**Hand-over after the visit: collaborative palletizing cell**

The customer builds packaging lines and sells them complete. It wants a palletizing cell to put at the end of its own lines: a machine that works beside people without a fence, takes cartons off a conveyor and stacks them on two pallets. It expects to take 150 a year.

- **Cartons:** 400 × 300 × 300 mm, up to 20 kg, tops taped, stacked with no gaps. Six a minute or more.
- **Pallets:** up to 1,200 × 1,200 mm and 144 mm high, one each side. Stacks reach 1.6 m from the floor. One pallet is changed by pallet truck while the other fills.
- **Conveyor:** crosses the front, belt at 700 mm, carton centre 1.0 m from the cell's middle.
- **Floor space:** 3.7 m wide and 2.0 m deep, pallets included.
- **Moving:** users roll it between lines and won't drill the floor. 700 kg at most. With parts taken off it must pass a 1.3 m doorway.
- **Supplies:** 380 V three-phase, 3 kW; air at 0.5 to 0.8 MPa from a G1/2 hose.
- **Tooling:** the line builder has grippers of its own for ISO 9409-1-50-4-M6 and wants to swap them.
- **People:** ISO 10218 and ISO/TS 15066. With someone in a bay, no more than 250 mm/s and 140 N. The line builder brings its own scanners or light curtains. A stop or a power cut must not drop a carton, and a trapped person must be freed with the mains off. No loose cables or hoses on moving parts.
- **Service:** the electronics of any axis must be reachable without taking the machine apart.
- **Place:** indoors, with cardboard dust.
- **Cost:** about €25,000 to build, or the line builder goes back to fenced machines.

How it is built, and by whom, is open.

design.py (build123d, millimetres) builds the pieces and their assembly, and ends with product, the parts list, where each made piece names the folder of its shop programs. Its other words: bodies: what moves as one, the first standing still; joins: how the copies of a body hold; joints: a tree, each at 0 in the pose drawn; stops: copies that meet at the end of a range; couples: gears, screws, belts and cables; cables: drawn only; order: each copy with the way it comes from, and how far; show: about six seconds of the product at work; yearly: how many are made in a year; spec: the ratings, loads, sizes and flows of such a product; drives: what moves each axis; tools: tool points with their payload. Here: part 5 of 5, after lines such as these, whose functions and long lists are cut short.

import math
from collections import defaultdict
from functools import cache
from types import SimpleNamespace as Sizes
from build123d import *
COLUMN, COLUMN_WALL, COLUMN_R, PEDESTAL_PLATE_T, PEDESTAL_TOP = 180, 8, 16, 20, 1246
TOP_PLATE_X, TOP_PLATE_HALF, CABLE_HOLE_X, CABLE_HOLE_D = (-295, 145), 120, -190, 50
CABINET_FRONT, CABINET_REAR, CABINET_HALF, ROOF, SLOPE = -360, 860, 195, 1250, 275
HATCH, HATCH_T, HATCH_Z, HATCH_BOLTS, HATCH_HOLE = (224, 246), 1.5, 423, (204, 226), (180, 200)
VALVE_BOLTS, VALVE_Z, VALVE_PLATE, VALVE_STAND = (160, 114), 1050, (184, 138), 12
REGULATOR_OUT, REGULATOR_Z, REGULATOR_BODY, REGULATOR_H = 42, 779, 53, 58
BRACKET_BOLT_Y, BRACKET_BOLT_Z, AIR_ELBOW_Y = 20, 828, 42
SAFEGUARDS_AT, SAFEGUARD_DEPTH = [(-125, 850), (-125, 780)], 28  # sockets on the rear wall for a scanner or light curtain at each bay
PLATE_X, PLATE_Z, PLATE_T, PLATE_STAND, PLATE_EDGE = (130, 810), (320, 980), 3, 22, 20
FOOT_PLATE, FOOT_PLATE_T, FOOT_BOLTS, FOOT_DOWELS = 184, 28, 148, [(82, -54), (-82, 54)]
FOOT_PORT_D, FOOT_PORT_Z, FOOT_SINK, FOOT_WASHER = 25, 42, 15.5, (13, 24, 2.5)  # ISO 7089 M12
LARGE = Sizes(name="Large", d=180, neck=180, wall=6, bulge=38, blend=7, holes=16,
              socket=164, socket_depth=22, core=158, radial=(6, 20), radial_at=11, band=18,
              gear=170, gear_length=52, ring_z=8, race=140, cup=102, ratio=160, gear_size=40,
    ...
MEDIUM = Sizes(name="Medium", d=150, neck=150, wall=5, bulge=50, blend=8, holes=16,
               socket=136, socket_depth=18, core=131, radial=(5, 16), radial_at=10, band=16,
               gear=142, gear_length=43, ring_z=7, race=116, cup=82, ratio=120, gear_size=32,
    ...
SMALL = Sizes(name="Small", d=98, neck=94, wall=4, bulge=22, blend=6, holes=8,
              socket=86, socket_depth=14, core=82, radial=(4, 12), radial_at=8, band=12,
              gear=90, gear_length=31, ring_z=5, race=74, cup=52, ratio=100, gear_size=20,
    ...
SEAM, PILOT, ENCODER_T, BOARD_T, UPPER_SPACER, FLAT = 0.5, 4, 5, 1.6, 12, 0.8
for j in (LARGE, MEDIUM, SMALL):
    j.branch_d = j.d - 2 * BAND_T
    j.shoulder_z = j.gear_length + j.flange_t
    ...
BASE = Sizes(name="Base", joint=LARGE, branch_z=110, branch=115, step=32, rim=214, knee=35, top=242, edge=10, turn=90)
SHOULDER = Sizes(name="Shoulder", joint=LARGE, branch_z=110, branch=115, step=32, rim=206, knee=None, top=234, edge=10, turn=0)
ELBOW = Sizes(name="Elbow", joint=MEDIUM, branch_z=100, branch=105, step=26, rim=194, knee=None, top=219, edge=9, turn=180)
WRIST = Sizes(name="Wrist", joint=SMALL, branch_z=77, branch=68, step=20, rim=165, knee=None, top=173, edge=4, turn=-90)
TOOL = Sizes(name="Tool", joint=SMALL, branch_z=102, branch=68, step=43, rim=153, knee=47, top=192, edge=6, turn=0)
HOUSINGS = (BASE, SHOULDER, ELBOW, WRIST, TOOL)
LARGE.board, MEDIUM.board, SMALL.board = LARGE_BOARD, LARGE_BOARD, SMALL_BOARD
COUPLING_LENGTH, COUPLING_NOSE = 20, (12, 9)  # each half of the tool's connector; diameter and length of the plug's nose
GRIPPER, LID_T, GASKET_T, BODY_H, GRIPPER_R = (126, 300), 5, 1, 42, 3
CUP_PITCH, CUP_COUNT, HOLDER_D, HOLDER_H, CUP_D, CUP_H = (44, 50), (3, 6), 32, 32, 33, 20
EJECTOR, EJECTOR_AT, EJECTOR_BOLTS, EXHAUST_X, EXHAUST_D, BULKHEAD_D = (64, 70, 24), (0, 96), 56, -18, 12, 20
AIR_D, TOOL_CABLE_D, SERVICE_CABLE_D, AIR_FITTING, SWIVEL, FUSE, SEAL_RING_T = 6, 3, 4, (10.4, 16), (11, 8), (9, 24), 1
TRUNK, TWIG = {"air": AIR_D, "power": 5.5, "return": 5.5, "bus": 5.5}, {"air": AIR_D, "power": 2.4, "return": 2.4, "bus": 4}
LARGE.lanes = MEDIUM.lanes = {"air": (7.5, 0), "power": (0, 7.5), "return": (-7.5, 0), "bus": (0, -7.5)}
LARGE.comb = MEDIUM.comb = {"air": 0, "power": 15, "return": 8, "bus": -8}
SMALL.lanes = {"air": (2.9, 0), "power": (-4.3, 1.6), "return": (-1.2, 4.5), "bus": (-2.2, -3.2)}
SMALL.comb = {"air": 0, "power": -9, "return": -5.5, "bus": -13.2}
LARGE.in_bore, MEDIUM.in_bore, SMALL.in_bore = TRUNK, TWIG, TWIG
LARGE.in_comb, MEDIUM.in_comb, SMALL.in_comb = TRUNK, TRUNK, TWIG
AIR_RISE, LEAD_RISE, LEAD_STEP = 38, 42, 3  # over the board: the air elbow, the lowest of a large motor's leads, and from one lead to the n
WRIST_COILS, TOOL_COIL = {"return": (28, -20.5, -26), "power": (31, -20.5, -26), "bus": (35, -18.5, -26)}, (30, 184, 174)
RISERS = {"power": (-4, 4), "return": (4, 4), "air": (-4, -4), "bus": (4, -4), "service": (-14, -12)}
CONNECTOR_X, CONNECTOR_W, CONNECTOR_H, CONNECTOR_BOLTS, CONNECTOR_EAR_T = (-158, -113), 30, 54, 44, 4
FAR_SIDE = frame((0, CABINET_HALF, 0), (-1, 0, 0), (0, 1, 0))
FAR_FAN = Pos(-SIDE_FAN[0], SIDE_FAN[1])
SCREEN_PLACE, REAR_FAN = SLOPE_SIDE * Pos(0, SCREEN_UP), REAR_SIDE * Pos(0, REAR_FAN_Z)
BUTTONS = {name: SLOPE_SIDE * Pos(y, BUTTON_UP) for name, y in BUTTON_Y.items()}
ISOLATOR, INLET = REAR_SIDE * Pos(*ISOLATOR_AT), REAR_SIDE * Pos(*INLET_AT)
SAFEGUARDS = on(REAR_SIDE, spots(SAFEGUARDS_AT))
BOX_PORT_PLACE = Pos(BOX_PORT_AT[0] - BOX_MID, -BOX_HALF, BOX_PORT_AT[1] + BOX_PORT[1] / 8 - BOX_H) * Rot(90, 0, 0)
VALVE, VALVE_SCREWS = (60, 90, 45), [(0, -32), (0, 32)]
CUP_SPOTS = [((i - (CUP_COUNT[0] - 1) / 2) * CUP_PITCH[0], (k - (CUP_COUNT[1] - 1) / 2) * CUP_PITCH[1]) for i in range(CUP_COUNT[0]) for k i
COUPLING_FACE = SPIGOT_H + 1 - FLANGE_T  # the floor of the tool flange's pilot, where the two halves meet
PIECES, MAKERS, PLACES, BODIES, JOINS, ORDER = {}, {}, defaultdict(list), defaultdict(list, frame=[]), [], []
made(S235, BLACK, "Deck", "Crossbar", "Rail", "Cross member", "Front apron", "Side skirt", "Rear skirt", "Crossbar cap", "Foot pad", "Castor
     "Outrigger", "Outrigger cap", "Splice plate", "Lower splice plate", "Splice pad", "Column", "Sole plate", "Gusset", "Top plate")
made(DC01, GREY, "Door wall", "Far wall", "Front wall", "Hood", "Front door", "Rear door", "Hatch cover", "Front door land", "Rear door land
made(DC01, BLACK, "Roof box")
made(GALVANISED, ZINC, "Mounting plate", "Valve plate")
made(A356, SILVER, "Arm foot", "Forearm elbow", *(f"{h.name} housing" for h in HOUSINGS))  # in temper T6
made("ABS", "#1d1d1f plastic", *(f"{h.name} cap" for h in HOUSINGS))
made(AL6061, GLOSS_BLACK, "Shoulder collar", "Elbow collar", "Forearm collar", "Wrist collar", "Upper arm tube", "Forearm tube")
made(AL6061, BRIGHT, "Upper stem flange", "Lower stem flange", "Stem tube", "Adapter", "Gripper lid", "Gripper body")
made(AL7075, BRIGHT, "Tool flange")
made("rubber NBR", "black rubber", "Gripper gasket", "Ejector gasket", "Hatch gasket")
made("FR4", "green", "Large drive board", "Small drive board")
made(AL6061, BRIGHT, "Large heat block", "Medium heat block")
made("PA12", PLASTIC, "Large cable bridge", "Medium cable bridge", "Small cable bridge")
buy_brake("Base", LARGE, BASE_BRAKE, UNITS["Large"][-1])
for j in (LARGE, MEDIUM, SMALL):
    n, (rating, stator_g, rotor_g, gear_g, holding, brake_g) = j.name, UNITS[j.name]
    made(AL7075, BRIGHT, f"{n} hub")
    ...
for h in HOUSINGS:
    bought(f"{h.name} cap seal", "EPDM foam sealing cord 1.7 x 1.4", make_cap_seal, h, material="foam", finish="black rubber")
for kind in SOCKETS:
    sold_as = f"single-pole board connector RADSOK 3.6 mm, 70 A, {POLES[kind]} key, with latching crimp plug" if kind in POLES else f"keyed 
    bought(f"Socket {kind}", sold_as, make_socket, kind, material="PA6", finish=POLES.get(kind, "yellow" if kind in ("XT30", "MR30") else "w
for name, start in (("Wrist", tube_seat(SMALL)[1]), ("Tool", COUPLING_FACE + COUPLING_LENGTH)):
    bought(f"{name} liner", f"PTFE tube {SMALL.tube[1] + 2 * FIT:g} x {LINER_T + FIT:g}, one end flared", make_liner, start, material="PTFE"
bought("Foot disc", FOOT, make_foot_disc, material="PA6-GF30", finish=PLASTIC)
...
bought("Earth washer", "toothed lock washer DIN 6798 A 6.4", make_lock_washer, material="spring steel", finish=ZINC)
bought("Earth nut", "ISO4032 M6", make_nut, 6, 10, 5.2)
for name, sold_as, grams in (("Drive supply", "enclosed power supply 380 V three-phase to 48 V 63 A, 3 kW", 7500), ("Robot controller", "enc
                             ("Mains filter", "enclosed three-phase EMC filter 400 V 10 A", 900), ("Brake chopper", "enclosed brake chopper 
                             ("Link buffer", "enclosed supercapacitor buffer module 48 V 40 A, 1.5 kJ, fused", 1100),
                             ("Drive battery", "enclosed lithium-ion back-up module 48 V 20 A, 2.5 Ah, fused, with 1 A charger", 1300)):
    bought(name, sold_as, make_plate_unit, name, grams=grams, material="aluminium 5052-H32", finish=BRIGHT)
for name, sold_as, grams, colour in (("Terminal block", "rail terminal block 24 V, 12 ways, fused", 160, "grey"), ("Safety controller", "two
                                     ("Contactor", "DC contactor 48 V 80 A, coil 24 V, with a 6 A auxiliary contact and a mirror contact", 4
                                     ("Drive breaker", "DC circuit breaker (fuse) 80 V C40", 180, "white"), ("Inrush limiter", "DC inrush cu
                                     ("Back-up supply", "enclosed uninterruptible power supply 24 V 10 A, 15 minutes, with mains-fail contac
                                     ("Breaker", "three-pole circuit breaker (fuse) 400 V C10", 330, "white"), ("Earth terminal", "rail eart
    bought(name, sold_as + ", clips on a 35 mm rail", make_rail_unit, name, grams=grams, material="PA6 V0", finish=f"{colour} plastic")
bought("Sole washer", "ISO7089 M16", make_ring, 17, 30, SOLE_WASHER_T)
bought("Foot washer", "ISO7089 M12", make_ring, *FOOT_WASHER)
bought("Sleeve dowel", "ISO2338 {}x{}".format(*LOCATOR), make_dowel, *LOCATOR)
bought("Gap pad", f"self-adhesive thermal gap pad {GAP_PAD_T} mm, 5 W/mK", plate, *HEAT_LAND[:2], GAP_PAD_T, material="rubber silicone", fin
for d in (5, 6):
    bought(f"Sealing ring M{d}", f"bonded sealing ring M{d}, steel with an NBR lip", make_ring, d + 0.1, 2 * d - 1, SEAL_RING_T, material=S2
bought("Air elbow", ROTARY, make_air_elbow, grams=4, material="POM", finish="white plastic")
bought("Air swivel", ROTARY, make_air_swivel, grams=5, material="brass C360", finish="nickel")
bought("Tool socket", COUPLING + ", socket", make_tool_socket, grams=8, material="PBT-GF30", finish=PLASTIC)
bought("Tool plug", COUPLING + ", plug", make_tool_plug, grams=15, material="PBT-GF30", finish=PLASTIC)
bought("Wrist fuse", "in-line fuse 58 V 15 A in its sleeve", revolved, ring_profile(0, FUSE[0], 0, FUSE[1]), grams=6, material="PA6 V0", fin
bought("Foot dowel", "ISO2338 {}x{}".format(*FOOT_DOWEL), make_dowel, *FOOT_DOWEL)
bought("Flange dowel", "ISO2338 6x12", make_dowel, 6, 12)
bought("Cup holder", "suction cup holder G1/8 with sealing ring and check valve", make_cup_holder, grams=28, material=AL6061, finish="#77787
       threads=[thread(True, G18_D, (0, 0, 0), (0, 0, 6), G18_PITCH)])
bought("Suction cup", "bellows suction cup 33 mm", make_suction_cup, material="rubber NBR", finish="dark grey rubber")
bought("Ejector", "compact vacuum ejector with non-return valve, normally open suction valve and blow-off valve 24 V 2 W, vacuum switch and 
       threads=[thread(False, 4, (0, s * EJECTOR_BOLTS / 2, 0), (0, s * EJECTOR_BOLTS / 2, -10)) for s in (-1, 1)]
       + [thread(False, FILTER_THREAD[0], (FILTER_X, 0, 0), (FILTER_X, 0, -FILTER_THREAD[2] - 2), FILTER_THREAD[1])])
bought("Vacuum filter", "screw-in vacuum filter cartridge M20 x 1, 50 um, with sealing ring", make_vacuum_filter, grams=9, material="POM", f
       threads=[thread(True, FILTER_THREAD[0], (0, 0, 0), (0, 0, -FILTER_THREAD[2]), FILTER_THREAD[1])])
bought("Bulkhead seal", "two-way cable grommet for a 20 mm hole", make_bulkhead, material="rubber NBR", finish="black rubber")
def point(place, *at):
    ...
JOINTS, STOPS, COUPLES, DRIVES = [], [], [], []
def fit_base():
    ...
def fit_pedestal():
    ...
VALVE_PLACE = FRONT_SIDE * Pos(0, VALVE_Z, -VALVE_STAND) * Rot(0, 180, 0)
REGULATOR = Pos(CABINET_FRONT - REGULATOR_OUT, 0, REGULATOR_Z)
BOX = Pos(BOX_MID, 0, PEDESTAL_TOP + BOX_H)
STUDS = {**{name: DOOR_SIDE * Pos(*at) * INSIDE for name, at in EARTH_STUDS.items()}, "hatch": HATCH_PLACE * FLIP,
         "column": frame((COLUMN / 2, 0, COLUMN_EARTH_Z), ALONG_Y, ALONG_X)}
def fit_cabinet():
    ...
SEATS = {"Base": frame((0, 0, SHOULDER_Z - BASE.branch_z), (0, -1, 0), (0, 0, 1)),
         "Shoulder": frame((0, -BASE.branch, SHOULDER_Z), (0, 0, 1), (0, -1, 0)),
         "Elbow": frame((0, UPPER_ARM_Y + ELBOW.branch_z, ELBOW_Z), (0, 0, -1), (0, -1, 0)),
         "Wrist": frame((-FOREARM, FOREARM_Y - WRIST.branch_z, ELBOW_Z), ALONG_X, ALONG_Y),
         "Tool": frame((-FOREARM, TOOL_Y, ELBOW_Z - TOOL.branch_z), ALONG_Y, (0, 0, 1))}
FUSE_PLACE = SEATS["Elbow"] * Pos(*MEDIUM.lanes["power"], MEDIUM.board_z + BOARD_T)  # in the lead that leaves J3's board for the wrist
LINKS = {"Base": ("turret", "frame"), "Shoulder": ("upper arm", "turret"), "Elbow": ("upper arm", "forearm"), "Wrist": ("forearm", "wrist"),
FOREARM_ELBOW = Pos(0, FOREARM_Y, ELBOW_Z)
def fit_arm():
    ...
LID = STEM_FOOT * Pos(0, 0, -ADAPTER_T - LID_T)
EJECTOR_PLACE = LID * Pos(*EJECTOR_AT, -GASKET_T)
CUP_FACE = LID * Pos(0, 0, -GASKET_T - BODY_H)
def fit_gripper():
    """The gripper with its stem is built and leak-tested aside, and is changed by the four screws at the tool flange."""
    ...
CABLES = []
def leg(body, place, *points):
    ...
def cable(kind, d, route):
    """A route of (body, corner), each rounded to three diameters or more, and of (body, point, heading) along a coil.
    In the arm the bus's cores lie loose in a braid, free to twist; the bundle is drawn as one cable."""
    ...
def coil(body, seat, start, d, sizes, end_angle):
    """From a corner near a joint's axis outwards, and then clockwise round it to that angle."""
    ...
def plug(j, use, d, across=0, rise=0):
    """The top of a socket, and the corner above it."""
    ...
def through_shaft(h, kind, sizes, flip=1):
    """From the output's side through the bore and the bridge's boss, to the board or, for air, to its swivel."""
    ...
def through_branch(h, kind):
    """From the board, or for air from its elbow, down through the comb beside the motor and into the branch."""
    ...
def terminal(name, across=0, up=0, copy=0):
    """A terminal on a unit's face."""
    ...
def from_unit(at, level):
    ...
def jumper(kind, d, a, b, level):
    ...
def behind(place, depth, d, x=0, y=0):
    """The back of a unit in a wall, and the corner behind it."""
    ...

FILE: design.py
def lay_cables():
    for h in HOUSINGS:
        j, seat, case = h.joint, SEATS[h.name], LINKS[h.name][0]
        for k, (x, use) in enumerate(zip(j.lead_x, ["motor"] if j is SMALL else ["phase W", "phase V", "phase U"])):
            end, above = plug(j, use, j.lead_d)
            top = above[2] if j is SMALL else j.board_z + LEAD_RISE + k * LEAD_STEP
            cable("power", j.lead_d, leg(case, seat, (x, j.lead_r, j.stack_z + j.stack + j.end_turn), (x, j.lead_r, top), (*end[:2], top), end))
        for use, d, start in (("brake", 2, (3, 1.8 - j.brake / 2, j.brake_z + j.brake_length)), ("encoder", 2.5, (-3, -j.board.notch[1] - 3, j.reader_z + BOARD_T))):
            end, above = plug(j, use, d)
            cable("signal", d, leg(case, seat, start, (*start[:2], above[2]), above, end))

    def round_elbow(kind):
        x, y = MEDIUM.lanes[kind]
        return leg("forearm", FOREARM_ELBOW, (-y, x, -x))

    def into_gripper(kind, x):
        low, tail = -3 * AIR_D - 3, leg("hand", SEATS["Tool"], (*SMALL.lanes[kind], COUPLING_FACE - COUPLING_LENGTH))
        return tail + leg("hand", LID, (x, 0, LID_T + 10), (x, 0, low), (x, EJECTOR_AT[1] - EJECTOR[1] / 2, low))

    def past_column(source, level, z):
        return from_unit(source, level) + leg("frame", Pos(), (source[0] - 70, -125, z), (CABLE_HOLE_X, -125, z))

    sources = {"air": leg("frame", VALVE_PLACE, (15, 0, PLATE_T + VALVE[2]), (15, 0, PLATE_T + VALVE[2] + 50)),
               "power": past_column(terminal("Inrush limiter", 0.2, 1), 200, 955), "return": past_column(terminal("Inrush limiter", -0.2, 1), 200, 940),
               "bus": past_column(terminal("Terminal block", 0.1, 1), 295, 900)}
    for kind, d in TRUNK.items():
        (x, y), (u, v) = RISERS[kind], LARGE.lanes[kind]
        z = PEDESTAL_TOP + FOOT_PORT_Z - x
        cable(kind, d, sources[kind] + leg("frame", Pos(), (CABLE_HOLE_X + x, y, 1100), (CABLE_HOLE_X + x, y, z), (CONNECTOR_X[0], y, z)))
        cable(kind, d, leg("frame", Pos(), (CONNECTOR_X[1], y, z), (22 - FOOT_PLATE / 2, y, z), (v, -u, z)) + through_shaft(BASE, kind, TRUNK))
        cable(kind, d, through_branch(BASE, kind) + through_shaft(SHOULDER, kind, TRUNK, -1))
        cable(kind, d, through_branch(SHOULDER, kind) + through_branch(ELBOW, kind)[::-1])
    for kind, d in TWIG.items():
        route = through_shaft(ELBOW, kind, TWIG)[::-1] + round_elbow(kind) + through_branch(WRIST, kind)[::-1]
        if kind == "power":
            onward, back = leg("upper arm", FUSE_PLACE, (0, 0, 0), (0, 0, FUSE[1]))
            cable(kind, d, route[:3] + [back])
            route = [onward] + route[4:]
        cable(kind, d, route)
        slack = [] if kind == "air" else coil("wrist", SEATS["Wrist"], SMALL.lanes[kind], d, WRIST_COILS[kind], -252)
        cable(kind, d, through_shaft(WRIST, kind, TWIG)[::-1] + slack + through_branch(TOOL, kind)[::-1])
    for kind, lane, d, x in (("air", "air", AIR_D, 3.5), ("signal", "bus", TOOL_CABLE_D, -3.5)):
        cable(kind, d, through_shaft(TOOL, lane, TWIG))
        cable(kind, d, into_gripper(lane, x))
    cable("air", 8, leg("frame", REGULATOR, (20, AIR_ELBOW_Y, 0), (REGULATOR_OUT + 105, AIR_ELBOW_Y, 0)) + leg("frame", VALVE_PLACE, (-15, 0, 105 - VALVE_STAND), (-15, 0, PLATE_T + VALVE[2])))

    cable("mains", 9, behind(INLET, 55, 9) + behind(ISOLATOR, 55, 9, 0, -12)[::-1])
    cable("mains", 9, leg("frame", ISOLATOR, (0, 12, -55), (0, 12, CABINET_REAR * -1 + terminal("Breaker")[0])) + from_unit(terminal("Breaker", 0, 1), 130)[::-1])
    cable("earth", 4, behind(INLET, 55, 4, 15) + from_unit(terminal("Earth terminal", 0.25, -1), 150)[::-1])
    for kind, d, a, b, level in (("mains", 9, terminal("Breaker", 0, -1), terminal("Mains filter", 0.35, 1), 110),
                                 ("mains", 9, terminal("Mains filter", -0.35, -1), terminal("Drive supply", 0.3, 1), 125),
                                 ("mains", 6, terminal("Mains filter", -0.35, 1), terminal("Control supply", 0, -1), 115),
                                 ("power", 9, terminal("Drive supply", -0.02, 1), terminal("Contactor", 0, -1), 125),
                                 ("power", 9, terminal("Contactor", 0, 1), terminal("Contactor", 0, -1, 1), 110),
                                 ("power", 9, terminal("Contactor", 0, 1, 1), terminal("Drive breaker", 0, -1), 112),
                                 ("power", 9, terminal("Drive breaker", 0, 1), terminal("Inrush limiter", 0, -1), 100),
                                 ("return", 9, terminal("Drive supply", 0.06, 1), terminal("Inrush limiter", 0.3, -1), 118),
                                 ("power", 6, terminal("Inrush limiter"), terminal("Brake chopper", -0.4, 1), 140),
                                 ("power", 9, terminal("Drive supply", 0.15, 1), terminal("Link buffer", 0, -1), 185),
                                 ("power", 6, terminal("Drive supply", 0.4), terminal("Drive battery"), 140),
                                 ("return", 4, terminal("Terminal block", -0.3, -1), terminal("Drive supply", -0.3, 1), 120),
                                 ("signal", 4, terminal("Control supply", 0, 1), terminal("Back-up supply", -0.2, 1), 125),
                                 ("signal", 4, terminal("Back-up supply", 0.2, 1), terminal("Terminal block", 0.4, 1), 150),
                                 ("signal", 3, terminal("Terminal block", 0.3), terminal("Contactor", 0.3), 140),
                                 ("signal", 3, terminal("Contactor", 0.35, -1), terminal("Contactor", -0.35, -1, 1), 95),
                                 ("signal", 3, terminal("Contactor", -0.3, 0, 1), terminal("Terminal block", 0.1), 175),
                                 ("signal", 4, terminal("Terminal block", 0.2, -1), terminal("Robot controller", -0.2, 1), 90),
                                 ("signal", 3, terminal("Terminal block", 0.4, -1), terminal("Safety controller", -0.3, -1), 100),
                                 ("signal", 3, terminal("Safety controller", 0, -1), terminal("Robot controller", 0.1, 1), 100),
                                 ("signal", 3, terminal("Safety controller", 0.3), terminal("Contactor", -0.3), 130),
                                 ("signal", 3, terminal("Safety controller", -0.3), terminal("Contactor", 0.3, 0, 1), 160),
                                 ("signal", 2.5, terminal("Safety controller", 0.3, -1), terminal("Contactor", -0.35, -1), 120),
                                 ("signal", 2.5, terminal("Contactor", 0.35, 1), terminal("Contactor", -0.35, 1, 1), 90),
                                 ("signal", 2.5, terminal("Contactor", 0.35, -1, 1), terminal("Safety controller", 0.15, -0.7), 150),
                                 ("signal", 3, terminal("Safety controller", -0.15, 0.8), terminal("Terminal block", 0.47, 0.8), 135),
                                 ("signal", 3, terminal("Back-up supply", 0, 0.7), terminal("Safety controller", 0.15, 0.7), 225),
                                 ("earth", 4, terminal("Earth terminal", -0.25, -1), terminal("Drive supply", 0.45, 1), 100),
                                 ("earth", 3, terminal("Earth terminal", 0.3, 1), terminal("Mains filter", 0.35, -1), 140),
                                 ("earth", 3, terminal("Earth terminal", 0, 1), terminal("Control supply", 0.35, -1), 160)):
        jumper(kind, d, a, b, level)
    for place, depth, source, level in ((SCREEN_PLACE, 40, terminal("Robot controller", 0.25, 1), 175), (BUTTONS["Start button"], 45, terminal("Robot controller", 0.35, 1), 270),
                                        (BUTTONS["Pause button"], 45, terminal("Robot controller", 0.4, 1), 250), (BUTTONS["Reset button"], 45, terminal("Safety controller", 0, 1), 168),
                                        (BUTTONS["Release button"], 45, terminal("Terminal block", 0.25, 1), 190),
                                        (SAFEGUARDS[0], SAFEGUARD_DEPTH, terminal("Safety controller", 0, -0.7), 260), (SAFEGUARDS[1], SAFEGUARD_DEPTH, terminal("Safety controller", -0.3, -0.7), 300),
                                        (BUTTONS["Emergency stop"], 45, terminal("Safety controller", 0.3, 1), 180), (REAR_FAN, 45, terminal("Terminal block", 0, -1), 185)):
        cable("signal", 3, from_unit(source, level) + behind(place, depth, 3, *((55, 55) if place is REAR_FAN else ()))[::-1])
    for source, z, end in ((terminal("Terminal block", -0.3, 1), 1000, behind(FAR_SIDE * FAR_FAN, 45, 3, -55, -55)),
                           (terminal("Safety controller", -0.3, 1), 1020, leg("frame", VALVE_PLACE, (0, -15, PLATE_T + VALVE[2]), (0, -15, PLATE_T + VALVE[2] + 30))),
                           (terminal("Terminal block", -0.1, 1), 1080, leg("frame", VALVE_PLACE, (0, 15, PLATE_T + VALVE[2]), (0, 15, PLATE_T + VALVE[2] + 30)))):
        cable("signal", 3, from_unit(source, 130) + leg("frame", Pos(), (130, 112, z), (-130, 112, z)) + end[::-1])
    x, y, d = CABLE_HOLE_X + RISERS["service"][0], RISERS["service"][1], SERVICE_CABLE_D
    port = leg("frame", BOX * BOX_PORT_PLACE, (0, 0, -20), (0, 0, -45)) + leg("frame", Pos(), (x, y, PEDESTAL_TOP + 28), (x, y, 1100), (x, -140, 860), (150, -140, 860))
    cable("bus", d, port + from_unit(terminal("Robot controller", -0.45, 0.3), 310)[::-1])

    def stud(name, body="frame"):
        return leg(body, STUDS[name], (0, 0, 14), (0, 0, 68))

    cable("earth", 4, from_unit(terminal("Earth terminal", 0, -1), 220) + stud("post")[::-1])
    cable("earth", 4, from_unit(terminal("Earth terminal", -0.3, 1), 200) + stud("column")[::-1])
    for name in ("front", "rear"):
        cable("earth", 3, stud("post") + stud(name, f"{name} door")[::-1])
    cable("earth", 3, stud("post") + leg("frame", Pos(), (100, -140, HATCH_Z + 60), (-200, -140, HATCH_Z + 60)) + stud("hatch")[::-1])

def copies(piece):
    shape = MAKERS[piece]()
    return [place * shape for place in PLACES[piece]]


fit_base()
fit_pedestal()
fit_cabinet()
fit_arm()
fit_gripper()
lay_cables()

if __name__ == "__main__":
    assembly = Compound(children=[
        *copies("Deck"),  # Deck
        *copies("Crossbar"),  # Crossbar
        *copies("Rail"),  # Rail
        *copies("Cross member"),  # Cross member
        *copies("Front apron"),  # Front apron
        *copies("Side skirt"),  # Side skirt
        *copies("Rear skirt"),  # Rear skirt
        *copies("Crossbar cap"),  # Crossbar cap
        *copies("Foot pad"),  # Foot pad
        *copies("Castor pad"),  # Castor pad
        *copies("Outrigger"),  # Outrigger
        *copies("Outrigger cap"),  # Outrigger cap
        *copies("Splice plate"),  # Splice plate
        *copies("Lower splice plate"),  # Lower splice plate
        *copies("Splice pad"),  # Splice pad
        *copies("Column"),  # Column
        *copies("Sole plate"),  # Sole plate
        *copies("Gusset"),  # Gusset
        *copies("Top plate"),  # Top plate
        *copies("Door wall"),  # Door wall
        *copies("Far wall"),  # Far wall
        *copies("Front wall"),  # Front wall
        *copies("Hood"),  # Hood
        *copies("Front door"),  # Front door
        *copies("Rear door"),  # Rear door
        *copies("Hatch cover"),  # Hatch cover
        *copies("Front door land"),  # Front door land
        *copies("Rear door land"),  # Rear door land
        *copies("Roof box"),  # Roof box
        *copies("Mounting plate"),  # Mounting plate
        *copies("Valve plate"),  # Valve plate
        *copies("Arm foot"),  # Arm foot
        *copies("Forearm elbow"),  # Forearm elbow
        *copies("Base housing"),  # Base housing
        *copies("Shoulder housing"),  # Shoulder housing
        *copies("Elbow housing"),  # Elbow housing
        *copies("Wrist housing"),  # Wrist housing
        *copies("Tool housing"),  # Tool housing
        *copies("Base cap"),  # Base cap
        *copies("Shoulder cap"),  # Shoulder cap
        *copies("Elbow cap"),  # Elbow cap
        *copies("Wrist cap"),  # Wrist cap
        *copies("Tool cap"),  # Tool cap
        *copies("Shoulder collar"),  # Shoulder collar
        *copies("Elbow collar"),  # Elbow collar
        *copies("Forearm collar"),  # Forearm collar
        *copies("Wrist collar"),  # Wrist collar
        *copies("Upper arm tube"),  # Upper arm tube
        *copies("Forearm tube"),  # Forearm tube
        *copies("Upper stem flange"),  # Upper stem flange
        *copies("Lower stem flange"),  # Lower stem flange
        *copies("Stem tube"),  # Stem tube
        *copies("Adapter"),  # Adapter
        *copies("Gripper lid"),  # Gripper lid
        *copies("Gripper body"),  # Gripper body
        *copies("Tool flange"),  # Tool flange
        *copies("Gripper gasket"),  # Gripper gasket
        *copies("Ejector gasket"),  # Ejector gasket
        *copies("Hatch gasket"),  # Hatch gasket
        *copies("Large drive board"),  # Large drive board
        *copies("Small drive board"),  # Small drive board
        *copies("Large heat block"),  # Large heat block
        *copies("Medium heat block"),  # Medium heat block
        *copies("Large cable bridge"),  # Large cable bridge
        *copies("Medium cable bridge"),  # Medium cable bridge
        *copies("Small cable bridge"),  # Small cable bridge
        *copies("Base brake"),  # Base brake
        *copies("Base brake disc"),  # Base brake disc
        *copies("Base brake hub"),  # Base brake hub
        *copies("Large hub"),  # Large hub
        *copies("Large motor sleeve"),  # Large motor sleeve
        *copies("Large end shield"),  # Large end shield
        *copies("Large cable tube"),  # Large cable tube
        *copies("Large rotor shaft"),  # Large rotor shaft
        *copies("Large flexspline"),  # Large flexspline
        *copies("Large circular spline"),  # Large circular spline
        *copies("Large wave generator"),  # Large wave generator
        *copies("Large circlip"),  # Large circlip
        *copies("Large stator"),  # Large stator
        *copies("Large rotor"),  # Large rotor
        *copies("Large bearing inner ring"),  # Large bearing inner ring
        *copies("Large bearing outer ring"),  # Large bearing outer ring
        *copies("Large shaft seal"),  # Large shaft seal
        *copies("Large hub seal"),  # Large hub seal
        *copies("Large wave spring"),  # Large wave spring
        *copies("Large O-ring"),  # Large O-ring
        *copies("Large flange O-ring"),  # Large flange O-ring
        *copies("Large brake"),  # Large brake
        *copies("Large brake disc"),  # Large brake disc
        *copies("Large brake hub"),  # Large brake hub
        *copies("Large motor encoder ring"),  # Large motor encoder ring
        *copies("Large output encoder ring"),  # Large output encoder ring
        *copies("Large clocking pin"),  # Large clocking pin
        *copies("Large encoder reader"),  # Large encoder reader
        *copies("Large lead sleeve"),  # Large lead sleeve
        *copies("Large seam band"),  # Large seam band
        *copies("Medium hub"),  # Medium hub
        *copies("Medium motor sleeve"),  # Medium motor sleeve
        *copies("Medium end shield"),  # Medium end shield
        *copies("Medium cable tube"),  # Medium cable tube
        *copies("Medium rotor shaft"),  # Medium rotor shaft
        *copies("Medium flexspline"),  # Medium flexspline
        *copies("Medium circular spline"),  # Medium circular spline
        *copies("Medium wave generator"),  # Medium wave generator
        *copies("Medium circlip"),  # Medium circlip
        *copies("Medium stator"),  # Medium stator
        *copies("Medium rotor"),  # Medium rotor
        *copies("Medium bearing inner ring"),  # Medium bearing inner ring
        *copies("Medium bearing outer ring"),  # Medium bearing outer ring
        *copies("Medium shaft seal"),  # Medium shaft seal
        *copies("Medium hub seal"),  # Medium hub seal
        *copies("Medium wave spring"),  # Medium wave spring
        *copies("Medium O-ring"),  # Medium O-ring
        *copies("Medium flange O-ring"),  # Medium flange O-ring
        *copies("Medium brake"),  # Medium brake
        *copies("Medium brake disc"),  # Medium brake disc
        *copies("Medium brake hub"),  # Medium brake hub
        *copies("Medium motor encoder ring"),  # Medium motor encoder ring
        *copies("Medium output encoder ring"),  # Medium output encoder ring
        *copies("Medium clocking pin"),  # Medium clocking pin
        *copies("Medium encoder reader"),  # Medium encoder reader
        *copies("Medium lead sleeve"),  # Medium lead sleeve
        *copies("Medium seam band"),  # Medium seam band
        *copies("Small hub"),  # Small hub
        *copies("Small motor sleeve"),  # Small motor sleeve
        *copies("Small end shield"),  # Small end shield
        *copies("Small cable tube"),  # Small cable tube
        *copies("Small rotor shaft"),  # Small rotor shaft
        *copies("Small flexspline"),  # Small flexspline
        *copies("Small circular spline"),  # Small circular spline
        *copies("Small wave generator"),  # Small wave generator
        *copies("Small circlip"),  # Small circlip
        *copies("Small stator"),  # Small stator
        *copies("Small rotor"),  # Small rotor
        *copies("Small bearing inner ring"),  # Small bearing inner ring
        *copies("Small bearing outer ring"),  # Small bearing outer ring
        *copies("Small shaft seal"),  # Small shaft seal
        *copies("Small hub seal"),  # Small hub seal
        *copies("Small wave spring"),  # Small wave spring
        *copies("Small O-ring"),  # Small O-ring
        *copies("Small flange O-ring"),  # Small flange O-ring
        *copies("Small brake"),  # Small brake
        *copies("Small brake disc"),  # Small brake disc
        *copies("Small brake hub"),  # Small brake hub
        *copies("Small motor encoder ring"),  # Small motor encoder ring
        *copies("Small output encoder ring"),  # Small output encoder ring
        *copies("Small clocking pin"),  # Small clocking pin
        *copies("Small encoder reader"),  # Small encoder reader
        *copies("Small lead sleeve"),  # Small lead sleeve
        *copies("Small seam band"),  # Small seam band
        *copies("Base cap seal"),  # Base cap seal
        *copies("Shoulder cap seal"),  # Shoulder cap seal
        *copies("Elbow cap seal"),  # Elbow cap seal
        *copies("Wrist cap seal"),  # Wrist cap seal
        *copies("Tool cap seal"),  # Tool cap seal
        *copies("Socket RADSOK plus"),  # Socket RADSOK plus
        *copies("Socket RADSOK minus"),  # Socket RADSOK minus
        *copies("Socket RADSOK phase"),  # Socket RADSOK phase
        *copies("Socket XT30"),  # Socket XT30
        *copies("Socket MR30"),  # Socket MR30
        *copies("Socket Nano-Fit 6"),  # Socket Nano-Fit 6
        *copies("Socket GH6"),  # Socket GH6
        *copies("Socket GH4"),  # Socket GH4
        *copies("Socket GH2"),  # Socket GH2
        *copies("Wrist liner"),  # Wrist liner
        *copies("Tool liner"),  # Tool liner
        *copies("Foot disc"),  # Foot disc
        *copies("Foot stud"),  # Foot stud
        *copies("Foot nut"),  # Foot nut
        *copies("Foot lock nut"),  # Foot lock nut
        *copies("Castor plate"),  # Castor plate
        *copies("Castor fork"),  # Castor fork
        *copies("Castor wheel"),  # Castor wheel
        *copies("Hinge post leaf"),  # Hinge post leaf
        *copies("Hinge door leaf"),  # Hinge door leaf
        *copies("Clinch nut"),  # Clinch nut
        *copies("Plate standoff"),  # Plate standoff
        *copies("Valve standoff"),  # Valve standoff
        *copies("Lock body"),  # Lock body
        *copies("Lock spindle"),  # Lock spindle
        *copies("Lock cam"),  # Lock cam
        *copies("Panel nut"),  # Panel nut
        *copies("Door pull"),  # Door pull
        *copies("Front door seal"),  # Front door seal
        *copies("Rear door seal"),  # Rear door seal
        *copies("Roof seal"),  # Roof seal
        *copies("Grommet"),  # Grommet
        *copies("Blind grommet"),  # Blind grommet
        *copies("Cable entry"),  # Cable entry
        *copies("Arm connector"),  # Arm connector
        *copies("Port bush"),  # Port bush
        *copies("Dark roof plug"),  # Dark roof plug
        *copies("Light roof plug"),  # Light roof plug
        *copies("Service port"),  # Service port
        *copies("Regulator"),  # Regulator
        *copies("Filter bowl"),  # Filter bowl
        *copies("Regulator bracket"),  # Regulator bracket
        *copies("Dump valve"),  # Dump valve
        *copies("Touch panel"),  # Touch panel
        *copies("Start button"),  # Start button
        *copies("Pause button"),  # Pause button
        *copies("Reset button"),  # Reset button
        *copies("Release button"),  # Release button
        *copies("Emergency stop"),  # Emergency stop
        *copies("Safeguard socket"),  # Safeguard socket
        *copies("Filter fan"),  # Filter fan
        *copies("Isolator"),  # Isolator
        *copies("Mains inlet"),  # Mains inlet
        *copies("DIN rail"),  # DIN rail
        *copies("Earth stud"),  # Earth stud
        *copies("Earth washer"),  # Earth washer
        *copies("Earth nut"),  # Earth nut
        *copies("Drive supply"),  # Drive supply
        *copies("Robot controller"),  # Robot controller
        *copies("Mains filter"),  # Mains filter
        *copies("Brake chopper"),  # Brake chopper
        *copies("Link buffer"),  # Link buffer
        *copies("Drive battery"),  # Drive battery
        *copies("Terminal block"),  # Terminal block
        *copies("Safety controller"),  # Safety controller
        *copies("Contactor"),  # Contactor
        *copies("Control supply"),  # Control supply
        *copies("Drive breaker"),  # Drive breaker
        *copies("Inrush limiter"),  # Inrush limiter
        *copies("Back-up supply"),  # Back-up supply
        *copies("Breaker"),  # Breaker
        *copies("Earth terminal"),  # Earth terminal
        *copies("Sole washer"),  # Sole washer
        *copies("Foot washer"),  # Foot washer
        *copies("Sleeve dowel"),  # Sleeve dowel
        *copies("Gap pad"),  # Gap pad
        *copies("Sealing ring M5"),  # Sealing ring M5
        *copies("Sealing ring M6"),  # Sealing ring M6
        *copies("Air elbow"),  # Air elbow
        *copies("Air swivel"),  # Air swivel
        *copies("Tool socket"),  # Tool socket
        *copies("Tool plug"),  # Tool plug
        *copies("Wrist fuse"),  # Wrist fuse
        *copies("Foot dowel"),  # Foot dowel
        *copies("Flange dowel"),  # Flange dowel
        *copies("Cup holder"),  # Cup holder
        *copies("Suction cup"),  # Suction cup
        *copies("Ejector"),  # Ejector
        *copies("Vacuum filter"),  # Vacuum filter
        *copies("Bulkhead seal"),  # Bulkhead seal
        *copies("Black button screw M4x10"),  # Black button screw M4x10
        *copies("Button screw M8x14"),  # Button screw M8x14
        *copies("Black countersunk screw M10x25"),  # Black countersunk screw M10x25
        *copies("Black countersunk screw M10x20"),  # Black countersunk screw M10x20
        *copies("Cap screw M16x40"),  # Cap screw M16x40
        *copies("Button screw M4x8"),  # Button screw M4x8
        *copies("Button screw M4x10"),  # Button screw M4x10
        *copies("Button screw M6x12"),  # Button screw M6x12
        *copies("Button screw M4x12"),  # Button screw M4x12
        *copies("Black button screw M4x8"),  # Black button screw M4x8
        *copies("Cap screw M8x16"),  # Cap screw M8x16
        *copies("Countersunk screw M4x10"),  # Countersunk screw M4x10
        *copies("Button screw M6x10"),  # Button screw M6x10
        *copies("Cap screw M4x16"),  # Cap screw M4x16
        *copies("Cap screw M3x30"),  # Cap screw M3x30
        *copies("Set screw M3x5"),  # Set screw M3x5
        *copies("Cap screw M6x65"),  # Cap screw M6x65
        *copies("Cap screw M6x25"),  # Cap screw M6x25
        *copies("Cap screw M4x25"),  # Cap screw M4x25
        *copies("Spacer M3x32"),  # Spacer M3x32
        *copies("Spacer M3x12"),  # Spacer M3x12
        *copies("Cap screw M3x8"),  # Cap screw M3x8
        *copies("Cap screw M5x55"),  # Cap screw M5x55
        *copies("Cap screw M5x20"),  # Cap screw M5x20
        *copies("Spacer M3x27"),  # Spacer M3x27
        *copies("Cap screw M3x12"),  # Cap screw M3x12
        *copies("Cap screw M3x20"),  # Cap screw M3x20
        *copies("Set screw M2x5"),  # Set screw M2x5
        *copies("Cap screw M3x40"),  # Cap screw M3x40
        *copies("Spacer M3x22"),  # Spacer M3x22
        *copies("Black countersunk screw M5x10"),  # Black countersunk screw M5x10
        *copies("Black countersunk screw M4x10"),  # Black countersunk screw M4x10
        *copies("Countersunk screw M6x20"),  # Countersunk screw M6x20
        *copies("Countersunk screw M5x16"),  # Countersunk screw M5x16
        *copies("Countersunk screw M4x12"),  # Countersunk screw M4x12
        *copies("Cap screw M3x10"),  # Cap screw M3x10
        *copies("Black cap screw M4x16"),  # Black cap screw M4x16
        *copies("Black cap screw M3x10"),  # Black cap screw M3x10
        *copies("Cap screw M12x35"),  # Cap screw M12x35
        *copies("Spacer M4x60"),  # Spacer M4x60
        *copies("Cap screw M6x16"),  # Cap screw M6x16
        *copies("Cap screw M6x20"),  # Cap screw M6x20
        *copies("Button screw M5x8"),  # Button screw M5x8
        *copies("Cap screw M6x12"),  # Cap screw M6x12
    ])

product = {
    "name": "Collaborative palletizing cell, five axes, 20 kg",
    "yearly": 150,
    "pieces": {name: facts for name, facts in PIECES.items() if PLACES[name]},
    "bodies": dict(BODIES),
    "joins": JOINS,
    "joints": sorted(JOINTS, key=lambda joint: not joint["name"].startswith("J")),
    "stops": STOPS,
    "couples": COUPLES,
    "drives": DRIVES,
    "tools": [{"on": "Gripper body-1", "at": point(CUP_FACE, 0, 0, -HOLDER_H - CUP_H), "payload_kg": 20}],
    # Rails:
    #   380 V three-phase, 5 A: inlet, isolator, breaker and filter, to the two supplies. Its earth goes to the rail terminal, and from there to the filter,
    #     both supplies, the pedestal (and so the base and the arm's foot), the cabinet's post, both doors and the hatch cover.
    #   48 V, 63 A: drive supply with its link buffer and battery, two contactors in series, the 40 A drive breaker and the inrush limiter, then the brake chopper and the trunk: two cores
    #     of 6 mm2, through the arm connector and from board to board on a 70 A RADSOK pole each as far as J3; from there, behind a 15 A fuse, 2 x 1.5 mm2 on XT30 to J4
    #     and J5. The rail carries the motors' power, not their phase currents: the controller plans each move to 40 A in the mean and caps the peaks at 48 A.
    #     Its return is never switched, is the arm's only 0 V, and is bonded to the 24 V rail's once, in the cabinet; if it opens, the drives beyond go dead and their brakes close.
    #   24 V, 10 A: control supply, back-up supply and fused terminals, to the controller (and through it the touch panel), the bus cable, the safety controller
    #     (and through it the contactors, STO, the safeguard sockets and the dump valve, whose return goes to the terminals) and the fans, of which the rear one blows in and the other out.
    #   24 V for the brakes, 4 A: from its own fuse through an auxiliary contact of each contactor, or through the release button, into the bus cable.
    #   3.3 V and 12 V: made on each drive board.
    # Each motor (44, 21 and 9 A rated; 54, 32 and 15 A peak) hangs on its own board's bridge: by three cores of 6 or 4 mm2 with a RADSOK pole each, or in the wrist by 3 x 1 mm2
    # on MR30. Each brake (24 V, 0.6 A at most) hangs on that board's 1 A fuse and brake switch, and each encoder reader on its encoder socket. The bus cable carries 24 V, CAN,
    # two channels of STO and the brakes' supply from the terminals through all five boards; from J5, behind a 1 A fuse, the tool cable takes 24 V, 0 V and CAN through the
    # tool connector to the ejector, which ends the bus. Start and pause go to the controller, reset to the safety controller.
    # Stops: the emergency stop and the back-up supply's mains-fail contact go to the safety controller and start a stop of category 1. The drives ramp down along the path in
    # 0.8 s at most, in a power cut on the link buffer, and set their brakes. After 1 s both STO channels and both contactors drop in any case: no high side switches, and the
    # brakes lose their supply. Reset needs both contactors' mirror contacts closed, and each board's report that it saw both STO channels, which are test-pulsed in turn, go low.
    # People: each bay's scanner or light curtain plugs into a safeguard socket. While a field is entered or a socket is empty, the arm is held to 250 mm/s and 140 N.
    # Two processors on each board watch speed and torque, and either can shut the bridge and the brake.
    # To free a person, the arm is guided off by hand under power, with the drives bearing its weight. With the mains off, the drive battery
    # keeps the 48 V rail up for 15 minutes: after a reset, which the safety controller then takes for this alone, the arm rises at 50 mm/s while the start button is held.
    # With the drives dead, the keyed release button feeds the brake of the one
    # joint that is chosen on the panel, in a power cut from the back-up supply. That same feed turns the low sides on, and the brake opens only while it does: the windings are
    # shorted, so the loaded arm sinks at 0.2 m/s at most, and the brake closes again after each degree until the button is pressed anew.
    # Air: regulator, dump valve, then 6 mm tube from one rotary elbow to the next through all five joints, and through the tool connector to the ejector. Without power the dump
    # valve stays as it is and the ejector goes on sucking; without air its non-return valve shuts the chamber. So neither a stop nor a power cut drops the carton.
    # Cables and tubes are threaded as each joint goes on, before its bridge and cap; the order cannot list them
    "cables": CABLES,
    "order": ORDER,
    "show": [{"move": {"J2 shoulder": 52, "J3 elbow": -8, "J4 wrist": -44}, "seconds": 1},
             {"move": {"J2 shoulder": 28, "J3 elbow": -8, "J4 wrist": -20}, "seconds": 0.9},
             {"move": {"J1 base": 100, "J5 tool": 180}, "seconds": 2.2},
             {"move": {"J2 shoulder": 64, "J3 elbow": 8, "J4 wrist": -72}, "seconds": 1.2},
             {"move": {"J2 shoulder": 20, "J3 elbow": 0, "J4 wrist": -20}, "seconds": 0.6},
             {"move": {"J1 base": 0, "J2 shoulder": 0, "J4 wrist": 0, "J5 tool": 0}, "seconds": 1.2}],
    "spec": {"grams": 600000, "size": [None, 3410, None], "volts": 380, "watts": 3000,
             "flows": [{"of": "air", "bar": -0.6, "in": point(CUP_FACE, *CUP_SPOTS[0], -HOLDER_H - 5), "out": point(EJECTOR_PLACE, EXHAUST_X, 0, LID_T), "bore": 4}],
             "loads": [{"on": "Gripper body-1", "newtons": 200, "way": [0, 0, -1]}]},
}
